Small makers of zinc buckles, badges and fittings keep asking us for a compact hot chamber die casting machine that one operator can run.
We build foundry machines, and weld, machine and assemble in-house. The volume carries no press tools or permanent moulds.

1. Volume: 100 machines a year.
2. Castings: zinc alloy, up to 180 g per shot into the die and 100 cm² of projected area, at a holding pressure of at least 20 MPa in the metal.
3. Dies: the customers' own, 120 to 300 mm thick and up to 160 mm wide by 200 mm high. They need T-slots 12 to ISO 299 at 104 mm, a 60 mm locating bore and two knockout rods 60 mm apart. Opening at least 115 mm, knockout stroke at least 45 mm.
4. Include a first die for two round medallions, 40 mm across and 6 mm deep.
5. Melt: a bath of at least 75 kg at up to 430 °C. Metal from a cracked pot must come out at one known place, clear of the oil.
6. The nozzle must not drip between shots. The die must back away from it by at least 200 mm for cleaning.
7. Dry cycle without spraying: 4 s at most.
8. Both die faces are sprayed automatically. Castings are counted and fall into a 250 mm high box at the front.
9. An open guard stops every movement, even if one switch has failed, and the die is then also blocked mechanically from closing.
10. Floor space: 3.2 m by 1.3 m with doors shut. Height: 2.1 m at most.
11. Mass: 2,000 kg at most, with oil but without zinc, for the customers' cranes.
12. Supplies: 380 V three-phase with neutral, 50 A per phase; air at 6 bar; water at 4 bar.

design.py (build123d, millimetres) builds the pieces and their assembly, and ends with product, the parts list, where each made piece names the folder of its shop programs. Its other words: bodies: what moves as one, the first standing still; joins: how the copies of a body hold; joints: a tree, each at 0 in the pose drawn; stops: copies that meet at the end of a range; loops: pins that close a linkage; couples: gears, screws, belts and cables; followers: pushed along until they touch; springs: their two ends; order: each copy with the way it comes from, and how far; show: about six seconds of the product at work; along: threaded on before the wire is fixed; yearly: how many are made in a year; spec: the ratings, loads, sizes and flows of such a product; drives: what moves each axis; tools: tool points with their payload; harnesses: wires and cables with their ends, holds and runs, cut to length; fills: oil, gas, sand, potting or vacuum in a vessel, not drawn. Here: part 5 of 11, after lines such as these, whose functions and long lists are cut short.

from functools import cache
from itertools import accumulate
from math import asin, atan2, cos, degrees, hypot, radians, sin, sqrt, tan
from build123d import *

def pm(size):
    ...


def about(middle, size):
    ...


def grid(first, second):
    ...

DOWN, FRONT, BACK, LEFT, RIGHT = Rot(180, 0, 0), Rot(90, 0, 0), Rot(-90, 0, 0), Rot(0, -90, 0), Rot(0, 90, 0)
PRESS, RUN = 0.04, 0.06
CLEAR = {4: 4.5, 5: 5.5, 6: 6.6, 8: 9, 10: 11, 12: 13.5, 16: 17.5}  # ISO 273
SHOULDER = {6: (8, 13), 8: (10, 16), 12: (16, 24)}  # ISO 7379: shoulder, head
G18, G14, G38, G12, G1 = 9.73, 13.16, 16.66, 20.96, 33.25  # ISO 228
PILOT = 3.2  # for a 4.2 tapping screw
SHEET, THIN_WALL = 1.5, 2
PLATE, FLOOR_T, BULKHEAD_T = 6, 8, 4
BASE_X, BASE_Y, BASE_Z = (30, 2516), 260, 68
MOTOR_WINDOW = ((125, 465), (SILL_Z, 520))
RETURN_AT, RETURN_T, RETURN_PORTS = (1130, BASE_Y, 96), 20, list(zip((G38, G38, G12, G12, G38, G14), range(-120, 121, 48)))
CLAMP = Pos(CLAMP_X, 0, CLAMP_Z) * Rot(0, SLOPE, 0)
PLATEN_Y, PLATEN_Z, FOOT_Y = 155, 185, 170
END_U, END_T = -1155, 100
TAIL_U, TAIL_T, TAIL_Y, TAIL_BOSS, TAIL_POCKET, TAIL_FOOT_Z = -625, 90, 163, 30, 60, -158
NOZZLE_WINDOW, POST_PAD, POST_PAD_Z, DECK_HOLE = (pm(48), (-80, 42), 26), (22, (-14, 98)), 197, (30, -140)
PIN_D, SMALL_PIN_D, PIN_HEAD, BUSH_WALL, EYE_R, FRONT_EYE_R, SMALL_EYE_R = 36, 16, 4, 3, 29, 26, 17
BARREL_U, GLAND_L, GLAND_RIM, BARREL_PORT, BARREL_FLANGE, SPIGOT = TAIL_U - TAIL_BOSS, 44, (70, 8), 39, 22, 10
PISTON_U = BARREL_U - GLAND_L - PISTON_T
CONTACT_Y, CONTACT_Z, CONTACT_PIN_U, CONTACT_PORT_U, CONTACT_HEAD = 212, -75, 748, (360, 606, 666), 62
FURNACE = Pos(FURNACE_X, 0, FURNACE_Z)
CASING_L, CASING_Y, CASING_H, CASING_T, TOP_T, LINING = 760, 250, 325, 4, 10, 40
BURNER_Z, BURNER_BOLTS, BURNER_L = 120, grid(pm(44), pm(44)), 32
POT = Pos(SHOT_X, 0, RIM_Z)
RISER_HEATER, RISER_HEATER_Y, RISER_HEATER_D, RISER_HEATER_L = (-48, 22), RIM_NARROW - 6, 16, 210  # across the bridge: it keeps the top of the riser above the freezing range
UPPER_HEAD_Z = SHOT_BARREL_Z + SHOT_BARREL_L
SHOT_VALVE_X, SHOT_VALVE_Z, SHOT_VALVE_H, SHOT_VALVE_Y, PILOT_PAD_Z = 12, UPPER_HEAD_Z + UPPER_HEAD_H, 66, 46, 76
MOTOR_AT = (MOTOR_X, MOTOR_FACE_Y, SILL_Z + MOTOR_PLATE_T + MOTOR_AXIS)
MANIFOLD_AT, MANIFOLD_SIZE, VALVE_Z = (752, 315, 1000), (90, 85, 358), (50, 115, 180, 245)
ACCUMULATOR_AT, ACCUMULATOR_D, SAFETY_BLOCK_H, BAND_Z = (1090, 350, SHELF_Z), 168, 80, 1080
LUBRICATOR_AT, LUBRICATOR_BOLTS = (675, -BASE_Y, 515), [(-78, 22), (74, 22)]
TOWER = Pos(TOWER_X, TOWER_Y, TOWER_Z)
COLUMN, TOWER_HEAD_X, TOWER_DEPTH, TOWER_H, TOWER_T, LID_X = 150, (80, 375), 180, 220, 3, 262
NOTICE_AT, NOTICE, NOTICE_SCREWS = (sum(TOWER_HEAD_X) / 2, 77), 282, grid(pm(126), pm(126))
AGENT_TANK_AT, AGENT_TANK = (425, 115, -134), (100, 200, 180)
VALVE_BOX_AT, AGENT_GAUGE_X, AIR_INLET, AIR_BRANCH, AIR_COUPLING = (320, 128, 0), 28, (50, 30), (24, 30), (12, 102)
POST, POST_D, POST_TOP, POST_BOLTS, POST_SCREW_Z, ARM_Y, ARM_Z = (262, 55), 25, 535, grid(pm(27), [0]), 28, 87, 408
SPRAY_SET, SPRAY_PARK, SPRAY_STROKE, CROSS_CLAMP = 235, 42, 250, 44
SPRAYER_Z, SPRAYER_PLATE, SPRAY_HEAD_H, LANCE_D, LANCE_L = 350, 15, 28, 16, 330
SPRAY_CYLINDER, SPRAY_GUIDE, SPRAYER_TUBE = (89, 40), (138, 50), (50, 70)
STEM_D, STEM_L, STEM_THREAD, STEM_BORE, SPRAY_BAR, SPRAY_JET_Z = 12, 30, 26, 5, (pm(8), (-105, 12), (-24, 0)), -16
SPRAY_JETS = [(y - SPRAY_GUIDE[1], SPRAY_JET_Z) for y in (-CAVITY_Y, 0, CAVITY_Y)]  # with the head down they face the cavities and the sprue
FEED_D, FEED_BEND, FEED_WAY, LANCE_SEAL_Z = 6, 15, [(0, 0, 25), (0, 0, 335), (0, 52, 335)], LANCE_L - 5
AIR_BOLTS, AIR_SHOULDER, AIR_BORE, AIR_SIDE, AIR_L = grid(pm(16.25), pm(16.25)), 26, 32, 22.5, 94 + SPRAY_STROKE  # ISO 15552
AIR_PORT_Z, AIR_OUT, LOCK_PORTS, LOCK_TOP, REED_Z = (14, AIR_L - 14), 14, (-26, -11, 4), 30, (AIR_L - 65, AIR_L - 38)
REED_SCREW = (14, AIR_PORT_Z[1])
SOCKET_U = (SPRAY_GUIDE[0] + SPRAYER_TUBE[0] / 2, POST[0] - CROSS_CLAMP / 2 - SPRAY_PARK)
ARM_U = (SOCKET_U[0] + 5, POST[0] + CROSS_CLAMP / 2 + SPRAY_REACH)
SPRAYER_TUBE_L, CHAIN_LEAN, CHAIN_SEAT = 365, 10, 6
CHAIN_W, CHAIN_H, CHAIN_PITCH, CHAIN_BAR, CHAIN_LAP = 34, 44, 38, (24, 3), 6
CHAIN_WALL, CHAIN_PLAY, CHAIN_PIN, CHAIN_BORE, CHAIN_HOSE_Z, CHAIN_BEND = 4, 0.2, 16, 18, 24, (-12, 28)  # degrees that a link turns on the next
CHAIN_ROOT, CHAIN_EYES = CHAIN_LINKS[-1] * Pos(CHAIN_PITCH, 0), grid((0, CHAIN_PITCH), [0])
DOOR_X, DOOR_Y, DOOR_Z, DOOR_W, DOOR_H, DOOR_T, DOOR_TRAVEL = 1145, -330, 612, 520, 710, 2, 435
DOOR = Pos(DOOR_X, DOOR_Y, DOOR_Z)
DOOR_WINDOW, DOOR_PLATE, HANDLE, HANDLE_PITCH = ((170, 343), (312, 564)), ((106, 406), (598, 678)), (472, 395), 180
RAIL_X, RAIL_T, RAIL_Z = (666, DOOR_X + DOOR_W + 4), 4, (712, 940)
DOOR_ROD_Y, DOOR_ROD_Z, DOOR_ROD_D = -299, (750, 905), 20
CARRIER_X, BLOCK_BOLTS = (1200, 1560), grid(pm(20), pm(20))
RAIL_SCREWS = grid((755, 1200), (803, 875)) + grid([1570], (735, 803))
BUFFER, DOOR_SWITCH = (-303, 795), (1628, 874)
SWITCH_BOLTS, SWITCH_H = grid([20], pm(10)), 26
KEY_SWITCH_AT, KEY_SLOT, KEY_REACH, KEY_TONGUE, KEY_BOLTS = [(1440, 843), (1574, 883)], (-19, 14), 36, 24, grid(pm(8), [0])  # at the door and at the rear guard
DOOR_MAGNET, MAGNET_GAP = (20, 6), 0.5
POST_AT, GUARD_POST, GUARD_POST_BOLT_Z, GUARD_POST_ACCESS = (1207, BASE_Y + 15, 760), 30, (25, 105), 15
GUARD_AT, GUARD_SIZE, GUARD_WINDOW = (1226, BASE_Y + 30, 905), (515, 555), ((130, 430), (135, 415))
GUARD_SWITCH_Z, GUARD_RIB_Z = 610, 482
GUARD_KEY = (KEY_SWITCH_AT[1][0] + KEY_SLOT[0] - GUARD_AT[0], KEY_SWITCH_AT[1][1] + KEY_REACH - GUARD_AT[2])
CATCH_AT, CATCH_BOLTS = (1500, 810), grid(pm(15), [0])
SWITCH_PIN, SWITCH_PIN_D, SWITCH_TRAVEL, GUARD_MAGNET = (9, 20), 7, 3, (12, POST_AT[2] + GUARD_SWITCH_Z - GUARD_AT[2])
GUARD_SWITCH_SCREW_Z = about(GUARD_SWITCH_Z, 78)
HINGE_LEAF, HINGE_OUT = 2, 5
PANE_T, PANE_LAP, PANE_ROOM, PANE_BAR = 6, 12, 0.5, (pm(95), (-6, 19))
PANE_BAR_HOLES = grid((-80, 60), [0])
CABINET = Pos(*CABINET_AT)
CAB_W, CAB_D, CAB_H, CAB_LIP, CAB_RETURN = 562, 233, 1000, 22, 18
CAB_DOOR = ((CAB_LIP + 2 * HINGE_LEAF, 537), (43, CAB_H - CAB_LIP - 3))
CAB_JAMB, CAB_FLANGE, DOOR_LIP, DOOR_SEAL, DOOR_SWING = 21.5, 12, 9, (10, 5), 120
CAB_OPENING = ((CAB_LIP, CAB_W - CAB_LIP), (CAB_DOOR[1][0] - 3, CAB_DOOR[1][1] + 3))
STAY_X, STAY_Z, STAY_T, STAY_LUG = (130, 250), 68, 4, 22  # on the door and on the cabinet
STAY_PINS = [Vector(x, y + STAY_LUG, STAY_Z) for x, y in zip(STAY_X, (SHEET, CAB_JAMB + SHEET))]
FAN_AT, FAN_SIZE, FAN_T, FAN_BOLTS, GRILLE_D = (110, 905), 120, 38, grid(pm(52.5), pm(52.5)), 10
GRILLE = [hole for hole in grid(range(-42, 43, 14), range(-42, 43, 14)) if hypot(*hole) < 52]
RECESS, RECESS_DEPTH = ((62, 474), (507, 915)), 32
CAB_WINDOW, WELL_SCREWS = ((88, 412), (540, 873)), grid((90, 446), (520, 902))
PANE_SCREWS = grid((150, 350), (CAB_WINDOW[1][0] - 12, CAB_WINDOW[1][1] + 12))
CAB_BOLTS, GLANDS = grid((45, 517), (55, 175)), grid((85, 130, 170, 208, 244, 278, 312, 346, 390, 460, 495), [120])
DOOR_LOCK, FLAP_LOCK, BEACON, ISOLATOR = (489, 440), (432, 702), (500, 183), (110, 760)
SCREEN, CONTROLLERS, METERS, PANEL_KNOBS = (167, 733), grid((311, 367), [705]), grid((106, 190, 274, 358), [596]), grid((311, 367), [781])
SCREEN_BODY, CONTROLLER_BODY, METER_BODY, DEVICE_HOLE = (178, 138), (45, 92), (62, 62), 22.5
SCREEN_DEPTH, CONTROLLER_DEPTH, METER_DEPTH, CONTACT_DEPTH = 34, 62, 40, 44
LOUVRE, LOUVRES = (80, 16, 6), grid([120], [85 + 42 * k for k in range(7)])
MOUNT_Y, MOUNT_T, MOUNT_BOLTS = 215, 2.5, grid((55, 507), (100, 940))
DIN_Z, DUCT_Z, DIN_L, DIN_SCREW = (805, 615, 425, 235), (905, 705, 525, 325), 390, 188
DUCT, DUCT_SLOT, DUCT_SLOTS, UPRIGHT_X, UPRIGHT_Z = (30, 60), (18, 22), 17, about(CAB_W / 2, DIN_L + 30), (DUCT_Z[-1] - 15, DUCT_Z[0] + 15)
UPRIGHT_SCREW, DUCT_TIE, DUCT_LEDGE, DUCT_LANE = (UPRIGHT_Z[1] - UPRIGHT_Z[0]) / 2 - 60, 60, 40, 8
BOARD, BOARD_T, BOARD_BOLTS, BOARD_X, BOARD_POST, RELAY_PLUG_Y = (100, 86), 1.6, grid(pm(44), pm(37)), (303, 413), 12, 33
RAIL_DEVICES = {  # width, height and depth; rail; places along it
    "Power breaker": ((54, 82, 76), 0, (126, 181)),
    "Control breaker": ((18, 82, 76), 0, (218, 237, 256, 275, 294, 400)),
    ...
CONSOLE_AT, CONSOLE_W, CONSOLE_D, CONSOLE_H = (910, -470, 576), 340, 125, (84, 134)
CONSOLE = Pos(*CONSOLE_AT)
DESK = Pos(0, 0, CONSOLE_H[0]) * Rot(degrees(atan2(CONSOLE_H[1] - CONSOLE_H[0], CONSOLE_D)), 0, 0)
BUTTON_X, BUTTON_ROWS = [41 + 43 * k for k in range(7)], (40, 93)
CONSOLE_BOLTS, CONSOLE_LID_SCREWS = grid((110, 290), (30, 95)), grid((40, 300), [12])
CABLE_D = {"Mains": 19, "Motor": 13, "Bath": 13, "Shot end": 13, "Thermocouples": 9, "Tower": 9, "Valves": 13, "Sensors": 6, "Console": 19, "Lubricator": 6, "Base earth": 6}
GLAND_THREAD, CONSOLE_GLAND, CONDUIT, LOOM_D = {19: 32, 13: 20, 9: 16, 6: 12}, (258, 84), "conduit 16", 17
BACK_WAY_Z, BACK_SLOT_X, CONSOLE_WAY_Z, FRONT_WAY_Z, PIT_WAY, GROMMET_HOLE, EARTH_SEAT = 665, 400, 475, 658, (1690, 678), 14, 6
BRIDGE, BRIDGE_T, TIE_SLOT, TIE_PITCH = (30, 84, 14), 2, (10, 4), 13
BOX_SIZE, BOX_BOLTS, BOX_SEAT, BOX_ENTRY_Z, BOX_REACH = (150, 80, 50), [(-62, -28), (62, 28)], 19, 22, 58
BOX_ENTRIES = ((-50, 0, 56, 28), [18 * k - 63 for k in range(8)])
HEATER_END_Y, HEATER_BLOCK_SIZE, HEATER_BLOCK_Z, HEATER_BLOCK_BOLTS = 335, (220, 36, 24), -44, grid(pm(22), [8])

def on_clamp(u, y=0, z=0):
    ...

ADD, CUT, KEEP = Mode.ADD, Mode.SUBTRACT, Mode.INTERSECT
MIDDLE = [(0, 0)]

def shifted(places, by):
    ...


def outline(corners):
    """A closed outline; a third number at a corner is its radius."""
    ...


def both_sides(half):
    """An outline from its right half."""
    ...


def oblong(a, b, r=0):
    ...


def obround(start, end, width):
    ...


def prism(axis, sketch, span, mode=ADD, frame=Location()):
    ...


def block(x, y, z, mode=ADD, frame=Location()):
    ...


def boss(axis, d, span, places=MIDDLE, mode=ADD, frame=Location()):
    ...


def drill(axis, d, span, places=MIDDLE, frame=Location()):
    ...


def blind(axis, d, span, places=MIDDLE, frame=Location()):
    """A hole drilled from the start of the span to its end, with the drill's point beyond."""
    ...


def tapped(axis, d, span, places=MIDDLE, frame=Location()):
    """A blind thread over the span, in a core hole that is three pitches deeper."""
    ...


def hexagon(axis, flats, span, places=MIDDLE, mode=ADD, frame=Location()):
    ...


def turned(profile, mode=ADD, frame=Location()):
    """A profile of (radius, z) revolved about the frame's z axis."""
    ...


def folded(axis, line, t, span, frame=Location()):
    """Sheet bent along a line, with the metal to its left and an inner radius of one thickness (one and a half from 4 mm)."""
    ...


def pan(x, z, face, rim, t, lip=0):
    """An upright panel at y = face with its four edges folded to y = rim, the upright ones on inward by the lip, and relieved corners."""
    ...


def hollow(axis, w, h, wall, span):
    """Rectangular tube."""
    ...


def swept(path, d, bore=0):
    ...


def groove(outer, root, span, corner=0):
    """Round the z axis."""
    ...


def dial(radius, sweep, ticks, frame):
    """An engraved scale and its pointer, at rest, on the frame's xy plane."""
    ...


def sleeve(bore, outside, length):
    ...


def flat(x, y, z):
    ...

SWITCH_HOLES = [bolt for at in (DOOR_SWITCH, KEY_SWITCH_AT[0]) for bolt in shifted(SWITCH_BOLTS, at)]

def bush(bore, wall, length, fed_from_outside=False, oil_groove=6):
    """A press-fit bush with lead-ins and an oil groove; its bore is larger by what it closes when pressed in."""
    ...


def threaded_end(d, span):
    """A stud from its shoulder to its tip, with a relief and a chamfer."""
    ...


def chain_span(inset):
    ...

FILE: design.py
def chain_link(cheek):
    """A link of the energy chain, which lies on its side: two side plates and two cross bars. At both ends the plates are cut away between these depths, to lap with the next link's."""
    r, (outer_bar, bar_t) = CHAIN_W / 2, CHAIN_BAR
    inner_bar = CHAIN_PITCH - CHAIN_W * tan(radians(CHAIN_BEND[1] / 2))  # the inner bars meet in the tightest bend
    with BuildSketch() as laps:
        with Locations(*CHAIN_EYES):
            Circle(r + CHAIN_PLAY)
            Rectangle(2 * CHAIN_LAP, 2 * CHAIN_W)
    with BuildPart() as part:
        prism("z", obround(*CHAIN_EYES, CHAIN_W), chain_span(0))
        block((-r, CHAIN_PITCH + r), pm(r), chain_span(CHAIN_WALL), CUT)
        for side, bar in zip(pm(1), (outer_bar, inner_bar)):
            block(about(CHAIN_PITCH / 2, bar), (side * r, side * (r - bar_t)), chain_span(CHAIN_WALL))
        for span in zip(*map(chain_span, cheek)):
            prism("z", laps.sketch, span, CUT)
    return part.part


@cache
def make_inner_chain_link():  # the first and the last swivel on screws through their hollow pins
    with BuildPart() as part:
        add(chain_link((0, CHAIN_WALL / 2)))
        for span in zip(chain_span(0), chain_span(CHAIN_WALL / 2)):
            boss("z", CHAIN_PIN, span, CHAIN_EYES)
        drill("z", SHOULDER[8][0] + CHAIN_PLAY, chain_span(0), CHAIN_EYES)
    return part.part


@cache
def make_outer_chain_link():
    with BuildPart() as part:
        add(chain_link((CHAIN_WALL / 2 - CHAIN_PLAY, CHAIN_WALL + CHAIN_PLAY)))
        drill("z", CHAIN_PIN + CHAIN_PLAY, chain_span(0), CHAIN_EYES)
        block(about(CHAIN_PITCH / 2, 3), pm(CHAIN_W / 2), chain_span(CHAIN_WALL))  # a web keeps the hoses on the chain's middle line
        drill("x", CHAIN_BORE, (0, CHAIN_PITCH), [(0, CHAIN_HOSE_Z)])
    return part.part


def post_foot_blank():
    with BuildPart() as part:
        turned([(POST_D / 2, 0), (35, 0), (35, 11), (34, 12), (20, 12), (20, 41), (19, 42), (POST_D / 2 + 1, 42), (POST_D / 2, 41)])
    return part.part


def make_post_foot():
    with BuildPart() as part:
        add(post_foot_blank())
        drill("z", CLEAR[8], (0, 12), POST_BOLTS)
        drill("y", 8, (-20, 0), [(0, POST_SCREW_Z)])
    return part.part


def make_sprayer_post():
    with BuildPart() as part:
        boss("z", POST_D - RUN, (0, POST_TOP - POST_PAD_Z))
        chamfer(part.edges().filter_by(GeomType.CIRCLE), 1)
    return part.part


def cross_clamp_blank():
    with BuildPart() as part:
        prism("x", oblong((-24, ARM_Y - POST[1] + 24), pm(28), 8), pm(CROSS_CLAMP / 2))
    return part.part


def make_cross_clamp():
    arm = ARM_Y - POST[1]
    with BuildPart() as part:
        add(cross_clamp_blank())
        drill("z", POST_D, pm(28))
        drill("x", POST_D, pm(CROSS_CLAMP / 2), [(arm, 0)])
        drill("y", 8, (-24, 0), grid([0], pm(12)))
        drill("z", 8, (0, 28), [(0, arm)])
    return part.part


def make_sprayer_arm():
    length = ARM_U[1] - ARM_U[0]
    with BuildPart() as part:
        boss("z", POST_D - RUN, (0, length))
        chamfer(part.edges().filter_by(GeomType.CIRCLE), 1)
        tapped("z", 8, (length, length - 16))
    return part.part


def arm_socket_blank():
    with BuildPart() as part:
        prism("x", oblong((-55, 22), pm(24), 6), (0, SOCKET_U[1] - SOCKET_U[0]))
    return part.part


def make_arm_socket():
    with BuildPart() as part:
        add(arm_socket_blank())
        drill("x", POST_D, (ARM_U[0] - SOCKET_U[0], SOCKET_U[1] - SOCKET_U[0]))
        drill("z", 8, (0, 24), [(20, 0)])
    return part.part


CYLINDER_ON_PLATE = (SPRAY_CYLINDER[0] - SPRAY_GUIDE[0], SPRAY_CYLINDER[1] - SPRAY_GUIDE[1])


def make_sprayer_plate():
    through = (-SPRAYER_PLATE, 0)
    with BuildPart() as part:
        prism("z", oblong((-80, 30), (-52, 42), 4), through)
        drill("z", 30.5, through, [CYLINDER_ON_PLATE])
        drill("z", CLEAR[6], through, shifted(AIR_BOLTS, CYLINDER_ON_PLATE))
        drill("z", LANCE_D + 2 * BUSH_WALL, through)
    return part.part


def make_sprayer_tube():
    with BuildPart() as part:
        hollow("z", *SPRAYER_TUBE, THIN_WALL, (0, SPRAYER_TUBE_L + 20))
        block(pm(50), pm(50), (0, 50), CUT, Pos(0, 0, SPRAYER_TUBE_L) * Rot(-CHAIN_LEAN, 0, 0))
        drill("y", FEED_D + 0.2, (0, SPRAYER_TUBE[1]), [FEED_WAY[1][::2]])
    return part.part


def make_sprayer_cap():
    with BuildPart() as part:
        prism("z", oblong(pm(SPRAYER_TUBE[0] / 2), pm(SPRAYER_TUBE[1] / 2 + 1), 4), (-CHAIN_SEAT, 0))
        drill("z", 8, (-CHAIN_SEAT, 0))
    return part.part


def make_sprayer_bush():
    return bush(LANCE_D, BUSH_WALL, 45)


def make_air_cylinder():
    with BuildPart() as part:
        prism("z", oblong(pm(AIR_SIDE), pm(AIR_SIDE), 5), (0, AIR_L))
        boss("z", 30, (-14, 0))
        for k in range(4):  # sensor slots
            for x in (-10, 0, 10):
                block(about(x, 4), (20, 23), (26, AIR_L - 26), CUT, Rot(0, 0, 90 * k))
        drill("z", 12.1, (-14, 40))
        drill("z", AIR_BORE, (32, AIR_L - 28))
        drill("z", 4, AIR_PORT_Z, [(0, 12)])
        drill("y", 6, (9, AIR_SIDE), grid([0], AIR_PORT_Z))
        drill("y", G18, (AIR_SIDE - 8, AIR_SIDE), grid([0], AIR_PORT_Z))
        drill("y", 5, (AIR_SIDE - 10, AIR_SIDE), [REED_SCREW])
        drill("z", 6, (0, 16), AIR_BOLTS)
    return part.part


def make_air_lock_valve():  # keeps the head up without air
    with BuildPart() as part:
        prism("z", oblong((-34, 14), (-LOCK_TOP, 12), 3), (0, 2 * AIR_OUT))
        boss("z", G18, (-7, 0))
        hexagon("z", 13, (2 * AIR_OUT, 2 * AIR_OUT + 5))
        drill("z", 5, (-7, AIR_OUT + 3))
        drill("y", 4, (-LOCK_TOP, -8), grid(LOCK_PORTS, [AIR_OUT]))
    return part.part


def air_knee():
    boss("z", 14, (0, AIR_OUT + 8))
    boss("y", 13, (0, -LOCK_TOP + 8), [(0, AIR_OUT)])
    drill("y", 4, (0, -LOCK_TOP), [(0, AIR_OUT)])


def make_air_elbow():
    with BuildPart() as part:
        air_knee()
        boss("z", G18, (-7, 0))
        hexagon("z", 15, (0, 5))
        drill("z", 5, (-7, AIR_OUT + 3))
    return part.part


def make_feed_elbow():
    with BuildPart() as part:
        air_knee()
        drill("z", FEED_D, (0, 10))
        drill("z", 5, (0, AIR_OUT + 3))
    return part.part


def make_reed_switch():
    with BuildPart() as part:
        block(about(REED_SCREW[0], 9), (AIR_SIDE, AIR_SIDE + 6), REED_Z)
        prism("y", oblong(about(REED_SCREW[0], 9), (REED_Z[0], REED_SCREW[1] + 5), 2), (AIR_SIDE, AIR_SIDE + 2))
        drill("y", CLEAR[5], (AIR_SIDE, AIR_SIDE + 2), [REED_SCREW])
    return part.part


def make_air_rod():
    with BuildPart() as part:
        boss("z", 12, (0, AIR_SHOULDER + AIR_L - 30))
        boss("z", AIR_BORE - 0.1, about(AIR_SHOULDER + AIR_L - 45, 30))
        boss("z", 10, (-22, 0))
    return part.part


def make_spray_lance():  # guides the head, and slides over the feed tube
    r = (LANCE_D - RUN) / 2
    with BuildPart() as part:
        turned([(0, 0), (r, 0), (r, LANCE_L - 2), (r - 1, LANCE_L), (0, LANCE_L)])
        threaded_end(12, (0, -12))
        drill("z", FEED_D + 0.2, (-12, LANCE_L))
        drill("z", FEED_D + 2.5, about(LANCE_SEAL_Z, 2))
    return part.part


def make_feed_tube():
    with BuildPart() as part:
        with BuildLine() as path:
            FilletPolyline(*FEED_WAY, radius=FEED_BEND)
        swept(path.wire(), FEED_D, FEED_D - 2)
    return part.part


SPRAY_HEAD_X = (-64, 14)


def spray_head_blank():
    with BuildPart() as part:
        prism("z", oblong(SPRAY_HEAD_X, (-36, 22), 3), (-SPRAY_HEAD_H, 0))
    return part.part


def make_spray_head():
    with BuildPart() as part:
        add(spray_head_blank())
        drill("z", CLEAR[10], (-10, 0), [CYLINDER_ON_PLATE])
        drill("z", 24, (-SPRAY_HEAD_H, -10), [CYLINDER_ON_PLATE])
        drill("z", STEM_D, (-SPRAY_HEAD_H, 0))
    return part.part


def make_spray_stem():  # a nut on it locks the bar square to the tie bars
    r = STEM_D / 2
    with BuildPart() as part:
        turned([(0, -STEM_L), (r, -STEM_L), (r, 11), (r - 1, 12), (0, 12)])
        threaded_end(10, (-STEM_L, -STEM_L - 10))
        drill("z", STEM_BORE, (-STEM_L - 10, 12))
    return part.part


def make_spray_bar():
    sides, (front, _), _ = SPRAY_BAR
    with BuildPart() as part:
        block(*SPRAY_BAR)
        tapped("z", 10, (0, -11))
        blind("y", STEM_BORE, (front, 2), [(0, SPRAY_JET_Z)])
        drill("y", 6, (front, front + 12), [(0, SPRAY_JET_Z)])
        drill("x", 8, sides, SPRAY_JETS)
    return part.part


@cache
def make_spray_jet():
    with BuildPart() as part:
        boss("z", 8, (-6, 8))
        hexagon("z", 12, (0, 5))
        drill("z", 1.5, (-6, 8))
    return part.part


# ---------------------------------------------------------------- Guards
def make_door_rail():
    y, length = (-RAIL_T, 0), RAIL_X[1] - RAIL_X[0]
    with BuildPart() as part:
        folded("z", [(length, -58), (length, 0), (0, 0), (0, -58)], RAIL_T, RAIL_Z)
        drill("y", CLEAR[8], y, shifted(RAIL_SCREWS, (-RAIL_X[0], 0)))
        drill("y", 4, y, shifted(SWITCH_HOLES, (-RAIL_X[0], 0)))
        drill("x", CLEAR[8], (0, length), grid([DOOR_ROD_Y + BASE_Y], DOOR_ROD_Z))
        drill("x", 8, (0, RAIL_T), [(BUFFER[0] + BASE_Y, BUFFER[1])])
    return part.part


@cache
def make_door_rod():
    length = RAIL_X[1] - RAIL_X[0] - 2 * RAIL_T
    with BuildPart() as part:
        boss("z", DOOR_ROD_D, (0, length))
        chamfer(part.edges().filter_by(GeomType.CIRCLE), 1)
        for span in ((0, 16), (length, length - 16)):
            tapped("z", 8, span)
    return part.part


@cache
def make_door_block():
    with BuildPart() as part:
        block(pm(25), (-21, 17), pm(27))
        drill("x", DOOR_ROD_D + RUN, pm(25))
        drill("y", CLEAR[5], (-21, 17), BLOCK_BOLTS)
    return part.part


@cache
def make_door_carrier():
    with BuildPart() as part:
        block(pm(28), (0, 8), (-30, DOOR_ROD_Z[1] - DOOR_ROD_Z[0] + 30))
        drill("y", 5, (0, 8), BLOCK_BOLTS + shifted(BLOCK_BOLTS, (0, DOOR_ROD_Z[1] - DOOR_ROD_Z[0])))
    return part.part


def make_magnet_lug():
    with BuildPart() as part:
        prism("z", both_sides([(25, DOOR_Y + DOOR_T - DOOR_ROD_Y), (12, 12, 6)]), (-PLATE, 0))
        drill("z", 6, (-PLATE, 0))
    return part.part


def make_door_magnet():  # draws the door shut against the rail's end, with four times the force of the switch's spring
    with BuildPart() as part:
        boss("z", DOOR_MAGNET[0], (0, DOOR_MAGNET[1]))
        boss("z", 6, (-10, 0))
    return part.part


def make_sliding_door():
    with BuildPart() as part:
        folded("z", [(0, 18), (0, 0), (DOOR_W, 0), (DOOR_W, 18)], DOOR_T, (0, DOOR_H - 9))
        folded("x", [(65, DOOR_H + 65), (0, DOOR_H), (0, 0)], DOOR_T, (2 * DOOR_T, DOOR_W - 2 * DOOR_T))
        folded("z", [(0, 18), (0, 0), (DOOR_W, 0), (DOOR_W, 18)], DOOR_T, (9, hypot(65, 65)), Pos(0, 0, DOOR_H) * Rot(-45, 0, 0))
        prism("y", oblong(*DOOR_WINDOW, 3), (0, DOOR_T), CUT)
        drill("y", CLEAR[8], (0, DOOR_T), grid([HANDLE[0]], about(HANDLE[1], HANDLE_PITCH)))
    return part.part


def pane(window, t, lap=PANE_LAP):
    with BuildPart() as part:
        prism("y", oblong(*[(a - lap, b + lap) for a, b in window], 6), (0, t))
    return part.part


def make_door_pane():
    return pane(DOOR_WINDOW, PANE_T)


def pane_bars(window):
    """The places of the four welded bars round a pane."""
    (x, z), (wide, high) = (sum(span) / 2 for span in window), (b - a for a, b in window)
    return [Pos(x, 0, z) * BACK * Rot(0, 0, 90 * k) * Pos(0, size / 2 + PANE_LAP + PANE_ROOM - PANE_BAR[1][0]) for k, size in enumerate((high, wide) * 2)]


@cache
def make_pane_bar():  # one is welded to the back of a guard beside each edge of its pane; a second, turned round and screwed on it, laps over the pane
    with BuildPart() as part:
        block(*PANE_BAR, (0, PANE_T))
        drill("z", 5, (0, PANE_T), PANE_BAR_HOLES)
        drill("z", CLEAR[5], (0, PANE_T), PANE_BAR_HOLES, Rot(0, 0, 180))
    return part.part


def make_door_plate():
    return pane(DOOR_PLATE, 1, 0)


def make_door_handle():
    half = HANDLE_PITCH / 2
    with BuildPart() as part:
        prism("x", outline([(0, -half - 9), (-48, -half - 9, 26), (-48, half + 9, 26), (0, half + 9), (0, half - 9), (-33, half - 9, 12), (-33, 9 - half, 12), (0, 9 - half)]), pm(11))
        fillet([e for e in part.edges() if abs(e.center().X) > 10 and e.center().Y < -1], 4)
        drill("y", 8, (-17, 0), grid([0], pm(half)))
    return part.part


def make_door_buffer():
    with BuildPart() as part:
        boss("z", 28, (0, DOOR_X - DOOR_TRAVEL - RAIL_X[0] - RAIL_T))
        boss("z", 8, (-RAIL_T, 0))
    return part.part


def make_door_switch():
    with BuildPart() as part:
        prism("z", oblong(pm(30), pm(15), 2), (0, SWITCH_H))
        drill("x", SWITCH_PIN_D + RUN, (-30, -10), [SWITCH_PIN])
        drill("z", 4.3, (0, SWITCH_H), SWITCH_BOLTS)
    return part.part


def make_switch_plunger():  # pressed in by the shut door
    with BuildPart() as part:
        boss("x", SWITCH_PIN_D, (CARRIER_X[1] + 25 - DOOR_SWITCH[0], -12), [SWITCH_PIN])
    return part.part


@cache
def make_key_switch():  # ISO 14119 type 2: drawing the key from either slot forces its contacts open
    with BuildPart() as part:
        prism("z", oblong(pm(30), pm(15), 2), (0, SWITCH_H))
        block((-30, -8), pm(7), about(KEY_SLOT[1], 4), CUT)
        block(about(KEY_SLOT[0], 16), pm(2), (4, SWITCH_H), CUT)
        drill("z", 4.3, (0, SWITCH_H), SWITCH_BOLTS)
    return part.part


@cache
def make_switch_key():
    with BuildPart() as part:
        prism("z", oblong(pm(14), pm(8), 2), (0, THIN_WALL))
        folded("x", [(1 - KEY_REACH, -KEY_TONGUE), (1 - KEY_REACH, 0), (0, 0)], THIN_WALL, pm(6))
        drill("z", CLEAR[4], (0, THIN_WALL), KEY_BOLTS)
    return part.part


def make_key_lug():
    root = -BASE_Y - RAIL_T - KEY_SLOT[1] - KEY_REACH - DOOR_Y - DOOR_T
    with BuildPart() as part:
        prism("z", both_sides([(16, -10, 4), (16, root)]), (-PLATE, 0))
        drill("z", 4, (-PLATE, 0), KEY_BOLTS)
    return part.part


def make_guard_post():
    with BuildPart() as part:
        hollow("z", GUARD_POST, GUARD_POST, THIN_WALL, (0, 745))
        drill("y", CLEAR[8], (-GUARD_POST, 0), grid([0], GUARD_POST_BOLT_Z))
        drill("y", GUARD_POST_ACCESS, (0, GUARD_POST), grid([0], GUARD_POST_BOLT_Z))
        drill("y", PILOT, (-GUARD_POST, 0), grid([0], GUARD_SWITCH_SCREW_Z))
    return part.part


def make_guard_switch():
    with BuildPart() as part:
        prism("z", oblong(pm(12.5), pm(46), 3), (0, 4))
        block(pm(12.5), pm(32), (4, 14))
        drill("z", CLEAR[4], (0, 4), grid([0], pm(39)))
    return part.part


def make_rear_guard():
    with BuildPart() as part:
        pan((0, GUARD_SIZE[0]), (0, GUARD_SIZE[1]), 0, -28, SHEET)
        prism("y", oblong(*GUARD_WINDOW, 15), (-SHEET, 0), CUT)
        drill("y", CLEAR[6], (-SHEET, 0), [GUARD_MAGNET])
        drill("y", PILOT, (-SHEET, 0), shifted(KEY_BOLTS, GUARD_KEY))
    return part.part


def make_guard_rib():
    return flat((24, GUARD_SIZE[0] - 24), (-3, 0), pm(10))


def make_guard_magnet():
    with BuildPart() as part:
        boss("z", 12, (-44, -SHEET))
        drill("z", 6, (-12, -SHEET))
    return part.part


def make_guard_catch():
    with BuildPart() as part:
        prism("z", oblong(pm(24), (-117, 10), 3), (0, 1.8))
        prism("z", oblong(pm(24), (-117, -101), 3), (0, GUARD_AT[1] - BASE_Y - SHEET))
        drill("z", CLEAR[5], (0, 2), CATCH_BOLTS)
    return part.part


def make_guard_pane():
    return pane(GUARD_WINDOW, PANE_T)


@cache
def make_hinge_fixed():
    with BuildPart() as part:
        block((-HINGE_LEAF, 0), (0, 22), pm(30))
        boss("z", 8, pm(30))
        drill("z", 8.4, pm(10.1))
        boss("z", 4, pm(30))
    return part.part


@cache
def make_hinge_leaf():
    with BuildPart() as part:
        block((0, HINGE_LEAF), (0, 22), pm(30))
        drill("z", 8.4, pm(30))
        block((0, HINGE_LEAF), (0, 22), pm(10))
        boss("z", 8, pm(10))
        drill("z", 4.1, pm(30))
    return part.part


# ---------------------------------------------------------------- Cabinet and console
def louvre(frame):
    """A hood that is open at its lower edge; the frame's z points out of the sheet."""
    length, width, height = LOUVRE
    for drop, mode in ((0, ADD), (SHEET, CUT)):
        with BuildPart(mode=Mode.PRIVATE) as hood:
            prism("x", outline([(-width / 2, 0), (width / 2, 0), (-width / 2, height)]), pm(length / 2))
            prism("y", both_sides([(length / 2, 0), (length / 2 - height, height)]), pm(width / 2), KEEP)
        add(frame * Pos(0, 0, -drop) * hood.part, mode=mode)


def cabinet_wrap():
    left = [(0, CAB_D), (0, 0), (CAB_LIP, 0), (CAB_LIP, CAB_JAMB), (CAB_LIP + CAB_FLANGE, CAB_JAMB)]
    with BuildPart() as part:
        folded("z", [(CAB_W - x, y) for x, y in left[::-1]] + left, SHEET, (SHEET, CAB_H - SHEET))
    return part.part


def make_cabinet_shell():
    with BuildPart() as part:
        add(cabinet_wrap())
        for y, z in LOUVRES:
            louvre(Plane((CAB_W, y, z), x_dir=(0, 1, 0), z_dir=(1, 0, 0)).location)
        drill("x", DEVICE_HOLE, (0, SHEET), [ISOLATOR])
        drill("x", GRILLE_D, (0, SHEET), shifted(GRILLE, FAN_AT))
        drill("x", CLEAR[4], (0, SHEET), shifted(FAN_BOLTS, FAN_AT))
    return part.part


def cabinet_end(lip):
    """Top or bottom: a plate at z = 0 with its front edge folded to z = lip, and on into a flange for the door's seal."""
    way = 1 if lip > 0 else -1
    prism("z", oblong((0, CAB_W), (0, CAB_D), 2 * SHEET), (0, way * SHEET))
    block((CAB_LIP - 1, CAB_W - CAB_LIP + 1), (0, 3 * SHEET), pm(SHEET), CUT)
    folded("x", [(CAB_JAMB, lip + way * CAB_FLANGE), (CAB_JAMB, lip), (0, lip), (0, 0), (20, 0)][::way], SHEET, (CAB_LIP + 0.5, CAB_W - CAB_LIP - 0.5))
    for x in CAB_OPENING[0]:
        block(about(x, 2 * CAB_FLANGE + 1), (CAB_JAMB - 2, 2 * CAB_JAMB), about(lip, 2 * CAB_FLANGE), CUT)


def make_cabinet_top():
    with BuildPart() as part:
        cabinet_end(CAB_DOOR[1][1] + 3 - CAB_H)
        drill("z", CLEAR[5], pm(SHEET), shifted(grid(pm(25), [0]), BEACON))
        drill("z", 12, pm(SHEET), [BEACON])
    return part.part


def make_cabinet_bottom():
    with BuildPart() as part:
        cabinet_end(CAB_DOOR[1][0] - 3)
        drill("z", CLEAR[6], pm(SHEET), CAB_BOLTS)
        for place, d in zip(GLANDS, CABLE_D.values()):
            drill("z", GLAND_THREAD[d] + 0.5, pm(SHEET), [place])
    return part.part


def make_cabinet_door():
    with BuildPart() as part:
        pan(*CAB_DOOR, 0, CAB_RETURN, SHEET, DOOR_LIP)
        prism("y", oblong(*RECESS, 2), (0, SHEET), CUT)
        prism("y", oblong(about(DOOR_LOCK[0], 20), about(DOOR_LOCK[1], 20), 1), (0, SHEET), CUT)
    return part.part


def make_door_seal():  # the door's rim sinks into it by 30%
    width, height = DOOR_SEAL
    with BuildPart() as part:
        for inset, mode in ((SHEET, ADD), (SHEET + width, CUT)):
            prism("y", oblong(*[(a + inset, b - inset) for a, b in CAB_OPENING]), (CAB_JAMB - height, CAB_JAMB), mode)
    return part.part


def stay_reach(swing):
    """From the pin on the door, opened so far, to the pin in the cabinet."""
    hinge = Vector(CAB_LIP + HINGE_LEAF, -HINGE_OUT)
    return STAY_PINS[1] - hinge - (STAY_PINS[0] - hinge).rotate(Axis.Z, -swing)


def make_door_stay():
    shut, opened, slot = stay_reach(0).length, stay_reach(DOOR_SWING).length, SHOULDER[8][0] + 0.2
    with BuildPart() as part:
        prism("z", obround((0, 0), (opened, 0), 22), (0, STAY_T))
        prism("z", obround((shut - 2, 0), (opened, 0), slot), (0, STAY_T), CUT)
        drill("z", slot, (0, STAY_T))
    return part.part


@cache
def make_stay_lug():
    with BuildPart() as part:
        folded("x", [(12, 0), (-STAY_LUG, 0), (-STAY_LUG, -26)], STAY_T, pm(12))
        drill("z", 8, (-STAY_T, 0))
    return part.part


def make_cabinet_fan():  # draws air in by the louvres, past the heat sinks
    with BuildPart() as part:
        prism("z", oblong(pm(FAN_SIZE / 2), pm(FAN_SIZE / 2), 6), (0, FAN_T))
        drill("z", FAN_SIZE - 4, (0, FAN_T))
        drill("z", PILOT, (0, FAN_T), FAN_BOLTS)
        boss("z", 54, (0, FAN_T - 3))
        for turn in pm(45):
            block(pm(FAN_SIZE / 2), pm(3), (0, 4), frame=Rot(0, 0, turn))
        for turn in range(0, 360, 72):
            block((20, 54), pm(18), pm(0.8), frame=Pos(0, 0, FAN_T / 2 + 1) * Rot(0, 0, turn) * Rot(40, 0, 0))
    return part.part


def make_instrument_well():
    through = (RECESS_DEPTH - SHEET, RECESS_DEPTH)
    with BuildPart() as part:
        pan(*[(a - SHEET, b + SHEET) for a, b in RECESS], RECESS_DEPTH, SHEET, SHEET)
        prism("y", oblong(*[(a + rim, b - rim) for (a, b), rim in zip(RECESS, (8, 24))], 3), through, CUT)
        drill("y", PILOT, through, WELL_SCREWS)
        block(about(RECESS[0][1], 6), (CAB_RETURN, CAB_RETURN + 6.5), about(FLAP_LOCK[1], 80), CUT)  # for the lock's cam
    return part.part


def make_instrument_panel():
    through = (RECESS_DEPTH, RECESS_DEPTH + SHEET)
    with BuildPart() as part:
        prism("y", oblong(*RECESS, 3), through)
        for (w, h), places in ((SCREEN_BODY, [SCREEN]), (CONTROLLER_BODY, CONTROLLERS), (METER_BODY, METERS)):
            for x, z in places:
                block(about(x, w), through, about(z, h), CUT)
        drill("y", DEVICE_HOLE, through, PANEL_KNOBS)
        drill("y", CLEAR[4], through, WELL_SCREWS)
    return part.part


def make_window_flap():
    (left, right), (low, high) = RECESS
    with BuildPart() as part:
        pan((left + 2 * HINGE_LEAF, right - 2), (low + 2, high - 2), 0, 14, SHEET)
        prism("y", oblong(*CAB_WINDOW, 35), (0, SHEET), CUT)
        drill("y", CLEAR[4], (0, SHEET), PANE_SCREWS)
        prism("y", oblong(about(FLAP_LOCK[0], 20), about(FLAP_LOCK[1], 20), 1), (0, SHEET), CUT)
    return part.part


def make_window_pane():
    across_window, (low, high) = CAB_WINDOW
    with BuildPart() as part:
        add(pane((across_window, (low - 14, high + 14)), 3, 8))
        drill("y", PILOT, (0, 3), PANE_SCREWS)
    return part.part


def snap_body(w, h, depth):
    """What goes through a cut-out of w x h in the sheet, with a barb at each side."""
    prism("z", oblong(pm(w / 2 - 0.1), pm(h / 2 - 0.1), 1), (-depth, 0))
    prism("y", both_sides([(w / 2 - 0.2, -SHEET - 5), (w / 2 + 0.5, -SHEET)]), pm(5))


def lock_body(face):
    with BuildPart() as part:
        prism("z", face, (0, 4))
        snap_body(20, 20, CAB_RETURN - 0.1)
        drill("z", 12.1, (-CAB_RETURN, 4))
    return part.part


@cache
def make_lock_spindle():
    with BuildPart() as part:
        boss("z", 12, (-CAB_RETURN, 4.1))
        boss("z", 18, (4.1, 7))
        block(pm(2), pm(8), (7, 16))
        block(pm(4), pm(4), (-CAB_RETURN - 2.8, -CAB_RETURN))
        drill("z", 6, (-CAB_RETURN - 3, 10 - CAB_RETURN))
    return part.part


def lock_cam(reach, crank=0):
    step = [(22, -CAB_RETURN - crank), (12, -CAB_RETURN)] if crank else []
    with BuildPart() as part:
        folded("y", [(reach, -CAB_RETURN - crank), *step, (-9, -CAB_RETURN)], 3, pm(8))
        prism("z", oblong((-9, reach), pm(8), 4), (-2 * CAB_RETURN, 0), KEEP)
        block(pm(4.05), pm(4.05), (-2 * CAB_RETURN, 0), CUT)
    return part.part


def make_door_lock():
    return lock_body(obround((0, -4), (0, 48), 30))


def make_door_cam():
    return lock_cam(CAB_W - CAB_LIP - CAB_FLANGE + 6 - DOOR_LOCK[0], CAB_JAMB + SHEET - CAB_RETURN)


def make_flap_lock():
    return lock_body(oblong(pm(14), pm(14), 12))


def make_flap_cam():
    return lock_cam(RECESS[0][1] + 7 - FLAP_LOCK[0])


@cache
def instrument(front, body, depth, glass):
    with BuildPart() as part:
        prism("z", oblong(pm(front[0] / 2), pm(front[1] / 2), 2), (0, 8))
        block(*glass, (6.5, 8), CUT)
        snap_body(*body, depth)
    return part.part


def make_touch_screen():
    return instrument((190, 150), SCREEN_BODY, SCREEN_DEPTH, (pm(76), (-48, 54)))


def make_heat_controller():
    return instrument((48, 96), CONTROLLER_BODY, CONTROLLER_DEPTH, (pm(19), (-10, 42)))


def make_panel_meter():
    with BuildPart() as part:
        add(instrument((68, 68), METER_BODY, METER_DEPTH, (pm(30), (-10, 30))))
        dial(34, 90, 11, Pos(0, -8, 6.5))
    return part.part


def operator(head):
    """The front of a 22 mm device (IEC 60947-5-1): threaded neck, bezel and a head of this profile."""
    turned([(0, -16), (11, -16), (11, 0), (14.5, 0), (14.5, 8, 2), *head])


@cache
def make_push_button():
    with BuildPart() as part:
        operator([(11, 8), (11, 13, 2), (0, 13)])
    return part.part


@cache
def make_selector():
    with BuildPart() as part:
        operator([(11, 8), (11, 12), (0, 12)])
        prism("z", oblong(pm(3.5), pm(13), 2), (8, 24))
    return part.part

def make_emergency_stop():
    with BuildPart() as part:
        operator([(10, 8), (10, 16), (20, 16), (20, 28, 7), (0, 30)])
    return part.part


def make_isolator_handle():
    with BuildPart() as part:
        operator([(0, 8)])
        prism("z", oblong(pm(32), pm(32), 5), (0, 9))
        prism("z", oblong(pm(6), pm(26), 4), (9, 32))
    return part.part


@cache
def device_back(w, h, depth):
    with BuildPart() as part:
        prism("z", oblong(pm(w / 2), pm(h / 2), 2), (-depth, 0))
        drill("z", 22, (-16, 0))
    return part.part


def make_contact_block():
    return device_back(30, 40, CONTACT_DEPTH)


def make_isolator():
    return device_back(70, 54, 62)


def make_beacon_base():
    with BuildPart() as part:
        turned([(0, 0), (39, 0), (39, 32), (41, 34), (41, 48, 2), (34, 48), (34, 58), (0, 58)])
        side = Rot(0, 0, -20) * Pos(36, 0, 12) * RIGHT  # the screw that holds the housing on its foot
        drill("z", 8, (0, 5), frame=side)
        boss("z", 6, (0, 2), frame=side)
        block(pm(0.5), pm(3), (1, 2), CUT, side)
        drill("z", 5, (0, 12), grid(pm(25), [0]))
    return part.part


def make_beacon_lens():
    with BuildPart() as part:
        turned([(34, 0), (42, 0), (42, 8), (40, 10), (38, 112, 16), (0, 114), (0, 111), (35, 109, 13), (36, 12), (34, 12)])
    return part.part


@cache
def make_cable_gland(cable):
    thread = GLAND_THREAD[cable]
    with BuildPart() as part:
        boss("z", thread, (-8, 12))
        hexagon("z", thread + 4, (0, 5))
        hexagon("z", thread + 3, (9, 24))
        drill("z", cable, (-8, 24))
    return part.part


@cache
def make_gland_nut(cable):
    with BuildPart() as part:
        hexagon("z", GLAND_THREAD[cable] + 5, (0, 5))
        drill("z", GLAND_THREAD[cable], (0, 5))
    return part.part


@cache
def make_grommet():
    with BuildPart() as part:
        turned([(3, -6), (6.5, -6), (7.8, -PLATE / 2), (7.8, PLATE / 2), (10, PLATE / 2), (10, 5, 1), (3, 5)])
        groove(20, GROMMET_HOLE, pm(PLATE / 2))
    return part.part


@cache
def make_earth_stud():
    with BuildPart() as part:
        boss("z", 13, (0, EARTH_SEAT))
        boss("z", 6, (0, EARTH_SEAT + 10))
    return part.part


def tie_slots(count):
    with BuildSketch() as slots:
        with GridLocations(0, TIE_PITCH, 1, count):
            SlotOverall(*TIE_SLOT)
    return slots.sketch


@cache
def make_tie_bridge():
    width, length, height = BRIDGE
    with BuildPart() as part:
        folded("y", [(width / 2, 0), (width / 2, height), (-width / 2, height), (-width / 2, 0)], BRIDGE_T, pm(length / 2))
        prism("z", tie_slots(6), (0, height), CUT)
    return part.part


@cache
def make_cable_bar():  # spans the motor window; its ears lap the wall
    half = (MOTOR_WINDOW[0][1] - MOTOR_WINDOW[0][0]) / 2
    with BuildPart() as part:
        prism("z", both_sides([(half, -10), (half, PLATE - 10), (half + 15, PLATE - 10), (half + 15, 10, 4)]), (-3, 0))
        prism("z", Rot(0, 0, 90) * tie_slots(25), (-3, 0), CUT)
    return part.part


@cache
def make_terminal_box():
    length, height, depth = BOX_SIZE
    with BuildPart() as part:
        prism("z", oblong(pm(length / 2 - 1), pm(height / 2 - 1), 5), (0, depth - 10))
        prism("z", oblong(pm(length / 2), pm(height / 2), 6), (depth - 10, depth))
        for places, flats, reach in zip(BOX_ENTRIES, (22, 14), pm(-BOX_REACH)):
            hexagon("y", flats, (0, reach), grid(places, [BOX_ENTRY_Z]))
        drill("z", CLEAR[5], (0, BOX_SEAT), BOX_BOLTS)
        drill("z", 10, (BOX_SEAT, depth), BOX_BOLTS)
    return part.part


def make_heater_block():
    length, height, depth = HEATER_BLOCK_SIZE
    with BuildPart() as part:
        prism("z", oblong(pm(length / 2), pm(height / 2), 3), (0, depth))
        drill("z", CLEAR[5], (0, depth), HEATER_BLOCK_BOLTS)
    return part.part


def make_plate_spacer():
    return sleeve(6, 16, CAB_D - SHEET - MOUNT_Y - MOUNT_T)


def make_mounting_plate():
    with BuildPart() as part:
        prism("y", oblong((40, CAB_W - 40), (80, CAB_H - 40), 4), (0, MOUNT_T))
        drill("y", CLEAR[6], (0, MOUNT_T), MOUNT_BOLTS)
        drill("y", 4, (0, MOUNT_T), grid(about(CAB_W / 2, 2 * DIN_SCREW), DIN_Z + DUCT_Z) + grid(UPRIGHT_X, about(sum(UPRIGHT_Z) / 2, 2 * UPRIGHT_SCREW)))
        for x in BOARD_X:
            drill("y", 4, (0, MOUNT_T), shifted(BOARD_BOLTS, (x, DIN_Z[1])))
    return part.part


@cache
def make_din_rail():  # IEC 60715, 35 x 7.5
    with BuildPart() as part:
        prism("x", both_sides([(13.5, 0), (13.5, 6.5), (17.5, 6.5), (17.5, 7.5), (12.5, 7.5), (12.5, 1)]), pm(DIN_L / 2))
        drill("z", CLEAR[4], (0, 1), grid(pm(DIN_SCREW), [0]))
    return part.part


def duct(length, screw):
    """Its walls end in a neck with a groove for the lid."""
    side, top = DUCT[0] / 2, DUCT[1]
    neck = [(side, top - 8), (side - 1.8, top - 6), (side - 1.8, top - 3), (side - 1.2, top - 3), (side - 1.8, top), (side - 3, top), (side - 3, top - 7), (side - 1.5, top - 9)]
    prism("x", both_sides([(side, 0), *neck, (side - 1.5, 1)]), pm(length / 2))
    drill("z", CLEAR[4], (0, 1), grid(pm(screw), [0]))


@cache
def make_duct_lid(length):
    side = DUCT[0] / 2
    with BuildPart() as part:
        prism("x", both_sides([(side - 1.1, 0), (side - 1.1, -3), (side - 1.8, -3), (side - 1, -5.5), (side, -5.5), (side, 1.2, 1)]), pm(length / 2))
    return part.part


@cache
def make_wire_duct():
    with BuildPart() as part:
        duct(DIN_L, DIN_SCREW)
        with BuildSketch() as slots:
            with GridLocations(DUCT_SLOT[1], 0, DUCT_SLOTS, 1):
                Rectangle(DUCT_SLOT[0], DUCT[1], align=(Align.CENTER, Align.MIN))
        prism("y", Pos(0, 8) * slots.sketch, pm(DUCT[0]), CUT)
    return part.part


@cache
def make_upright_duct():  # its walls are broken out where the others meet it
    with BuildPart() as part:
        duct(UPRIGHT_Z[1] - UPRIGHT_Z[0], UPRIGHT_SCREW)
        for z in DUCT_Z:
            block(about(z - sum(UPRIGHT_Z) / 2, DUCT[0]), pm(DUCT[0]), (6, DUCT[1]), CUT)
        with BuildSketch() as slots:  # for cable ties
            with Locations(*[(z - sum(UPRIGHT_Z) / 2, DUCT_LEDGE) for above, below in zip(DUCT_Z, DUCT_Z[1:]) for z in (above - DUCT_TIE, below + DUCT_TIE)]), GridLocations(0, DUCT_LANE, 1, 4):
                Rectangle(*TIE_SLOT)
        prism("y", slots.sketch, pm(DUCT[0]), CUT)
    return part.part


@cache
def make_relay_board():
    with BuildPart() as part:
        prism("z", oblong(pm(BOARD[0] / 2), pm(BOARD[1] / 2), 2), (0, BOARD_T))
        drill("z", 4.3, (0, BOARD_T), BOARD_BOLTS)
    return part.part


@cache
def make_board_post():
    with BuildPart() as part:
        hexagon("z", 7, (0, BOARD_POST))
        boss("z", 4, (-6, 0))
        drill("z", 4, (BOARD_POST - 8, BOARD_POST))
    return part.part


@cache
def make_rail_device(name):
    """A unit that snaps onto a DIN rail."""
    w, h, depth = RAIL_DEVICES[name][0]
    with BuildPart() as part:
        prism("x", both_sides([(17.6, 7.5), (17.6, 6.5), (17, 6.5), (17.6, 3), (h / 2, 3), (h / 2, 0.7 * depth), (h / 4, 0.7 * depth), (h / 4, depth)]), pm(w / 2))
    return part.part


def make_console_shell():
    with BuildPart() as part:
        folded("x", [(CONSOLE_D, 0), (CONSOLE_D, CONSOLE_H[1]), (0, CONSOLE_H[0]), (0, 0)], SHEET, (0, CONSOLE_W))
        drill("z", DEVICE_HOLE, (-SHEET, 0), grid(BUTTON_X, BUTTON_ROWS), DESK)
        drill("y", CLEAR[4], (CONSOLE_D - SHEET, CONSOLE_D), CONSOLE_LID_SCREWS)
    return part.part


def make_console_tray():
    back = CONSOLE_D - SHEET
    with BuildPart() as part:
        folded("y", [(0, CONSOLE_H[1]), (0, 0), (CONSOLE_W, 0), (CONSOLE_W, CONSOLE_H[1])], SHEET, (SHEET, back - 2 * SHEET))
        prism("x", outline([(SHEET, 0), (back, 0), (back, CONSOLE_H[1] - 2.5), (SHEET, CONSOLE_H[0] - 1.5, 2)]), (0, CONSOLE_W), KEEP)
        folded("x", [(20, 0), (back, 0), (back, 22)], SHEET, (2 * SHEET, CONSOLE_W - 2 * SHEET))
        drill("z", PILOT, (0, SHEET), CONSOLE_BOLTS)
        drill("z", GLAND_THREAD[CABLE_D["Console"]] + 0.5, (0, SHEET), [CONSOLE_GLAND])
        drill("y", PILOT, (back - SHEET, back), CONSOLE_LID_SCREWS)
    return part.part


# ---------------------------------------------------------------- Places
def spots(frame, places, z=0):
    return [frame * Pos(x, y, z) for x, y in places]


def each(frames, places=MIDDLE, z=0, turn=Location()):
    return [spot * turn for frame in frames for spot in spots(frame, places, z)]


def on_axis(u, places=MIDDLE, turn=RIGHT):
    return [CLAMP * Pos(u, y, z) * turn for y, z in places]


WALL = Pos(0, -BASE_Y, 0) * FRONT
BED = CLAMP * Pos(0, 0, -PLATEN_Z)
TOGGLES = (CLAMP, CLAMP * DOWN)
TAIL_SIDE = CLAMP * Pos(0, -TAIL_Y, 0) * FRONT
CLAMP_BARREL, CLAMP_PISTON, HEIGHT_NUT = CLAMP * Pos(BARREL_U, 0, 0) * LEFT, CLAMP * Pos(PISTON_U, 0, 0) * RIGHT, CLAMP * Pos(END_U + END_T, 0, 0) * LEFT
BURNER = FURNACE * Pos(CASING_L, 0, BURNER_Z) * RIGHT
SHOT_PISTON = POT * Pos(0, 0, UPPER_HEAD_Z - SPIGOT) * DOWN
SHOT_VALVE = POT * Pos(SHOT_VALVE_X, 0, SHOT_VALVE_Z)
RISER_HEATER_AT = POT * Pos(RISER_HEATER[0], RISER_HEATER_Y, RISER_HEATER[1]) * BACK
MOTOR, MANIFOLD, LUBRICATOR = Pos(*MOTOR_AT), Pos(*MANIFOLD_AT), Pos(*LUBRICATOR_AT)
REDUCER = MANIFOLD * Pos(0, 0, MANIFOLD_SIZE[2])
GAUGE_COCK = REDUCER * Pos(-6, 36, 70)
ACCUMULATOR = Pos(*ACCUMULATOR_AT) * Pos(0, 0, SAFETY_BLOCK_H)
BAND = Pos(*ACCUMULATOR_AT[:2], BAND_Z)
TANK, NOTICE_PLATE = TOWER * Pos(*AGENT_TANK_AT), TOWER * FRONT * Pos(*NOTICE_AT, TOWER_T)
AGENT_GAUGE = TANK * Pos(AGENT_GAUGE_X, AGENT_TANK[1] / 2, AGENT_TANK[2] / 2) * BACK
POST_FOOT, CROSS = CLAMP * Pos(*POST, POST_PAD_Z), CLAMP * Pos(*POST, ARM_Z)
ARM_END = CLAMP * Pos(ARM_U[1], ARM_Y, ARM_Z) * RIGHT
SPRAYER = CLAMP * Pos(*SPRAY_GUIDE, SPRAYER_Z)
AIR_CYLINDER, SPRAY_HEAD = SPRAYER * Pos(*CYLINDER_ON_PLATE), SPRAYER * Pos(0, 0, -AIR_SHOULDER)
SPRAY_STEM, JET_BAR = (SPRAY_HEAD * Pos(0, 0, -SPRAY_HEAD_H - drop) for drop in (0, STEM_L))
INTERLOCK, GUARD = WALL * Pos(*DOOR_SWITCH, RAIL_T), Pos(*GUARD_AT)
DOOR_PANE = DOOR * Pos(0, DOOR_T, 0)
KEY_SWITCHES = [WALL * Pos(*KEY_SWITCH_AT[0], RAIL_T), Pos(KEY_SWITCH_AT[1][0], BASE_Y, KEY_SWITCH_AT[1][1]) * BACK]
SWITCH_KEYS = [KEY_SWITCHES[0] * Pos(-10 - KEY_TONGUE, 0, KEY_SLOT[1] + KEY_REACH) * LEFT * Rot(0, 0, -90), GUARD * Pos(GUARD_KEY[0], 0, GUARD_KEY[1]) * BACK * Rot(0, 0, 180)]
CATCH = Pos(CATCH_AT[0], BASE_Y, CATCH_AT[1]) * BACK
GUARD_SWITCH = Pos(*POST_AT) * Pos(0, -GUARD_POST / 2, GUARD_SWITCH_Z) * FRONT
CAB_FRONT = CABINET * FRONT
PANEL, MOUNT, BUTTON_DESK = CAB_FRONT * Pos(0, 0, -RECESS_DEPTH), CAB_FRONT * Pos(0, 0, -MOUNT_Y), CONSOLE * DESK
ISOLATOR_AT, BEACON_AT = CABINET * Pos(0, *ISOLATOR) * LEFT, CABINET * Pos(*BEACON, CAB_H)
CONTACTS = [CLAMP * Pos(CONTACT_PIN_U, y, CONTACT_Z) * turn for y, turn in zip(pm(CONTACT_Y), (Location(), DOWN))]
PORTS = [on_clamp(u, 0, CONTACT_Z) for u in CONTACT_PORT_U]
PUMP_OUTLET, MANIFOLD_SIDE, SAFETY = MOTOR * Pos(0, 105, 52), MANIFOLD * Pos(-MANIFOLD_SIZE[0] / 2, 0, 0) * LEFT, Pos(*ACCUMULATOR_AT) * Pos(0, 0, 40)
RETURNS = spots(Pos(*RETURN_AT) * BACK, [(x, 0) for _, x in RETURN_PORTS], RETURN_T)
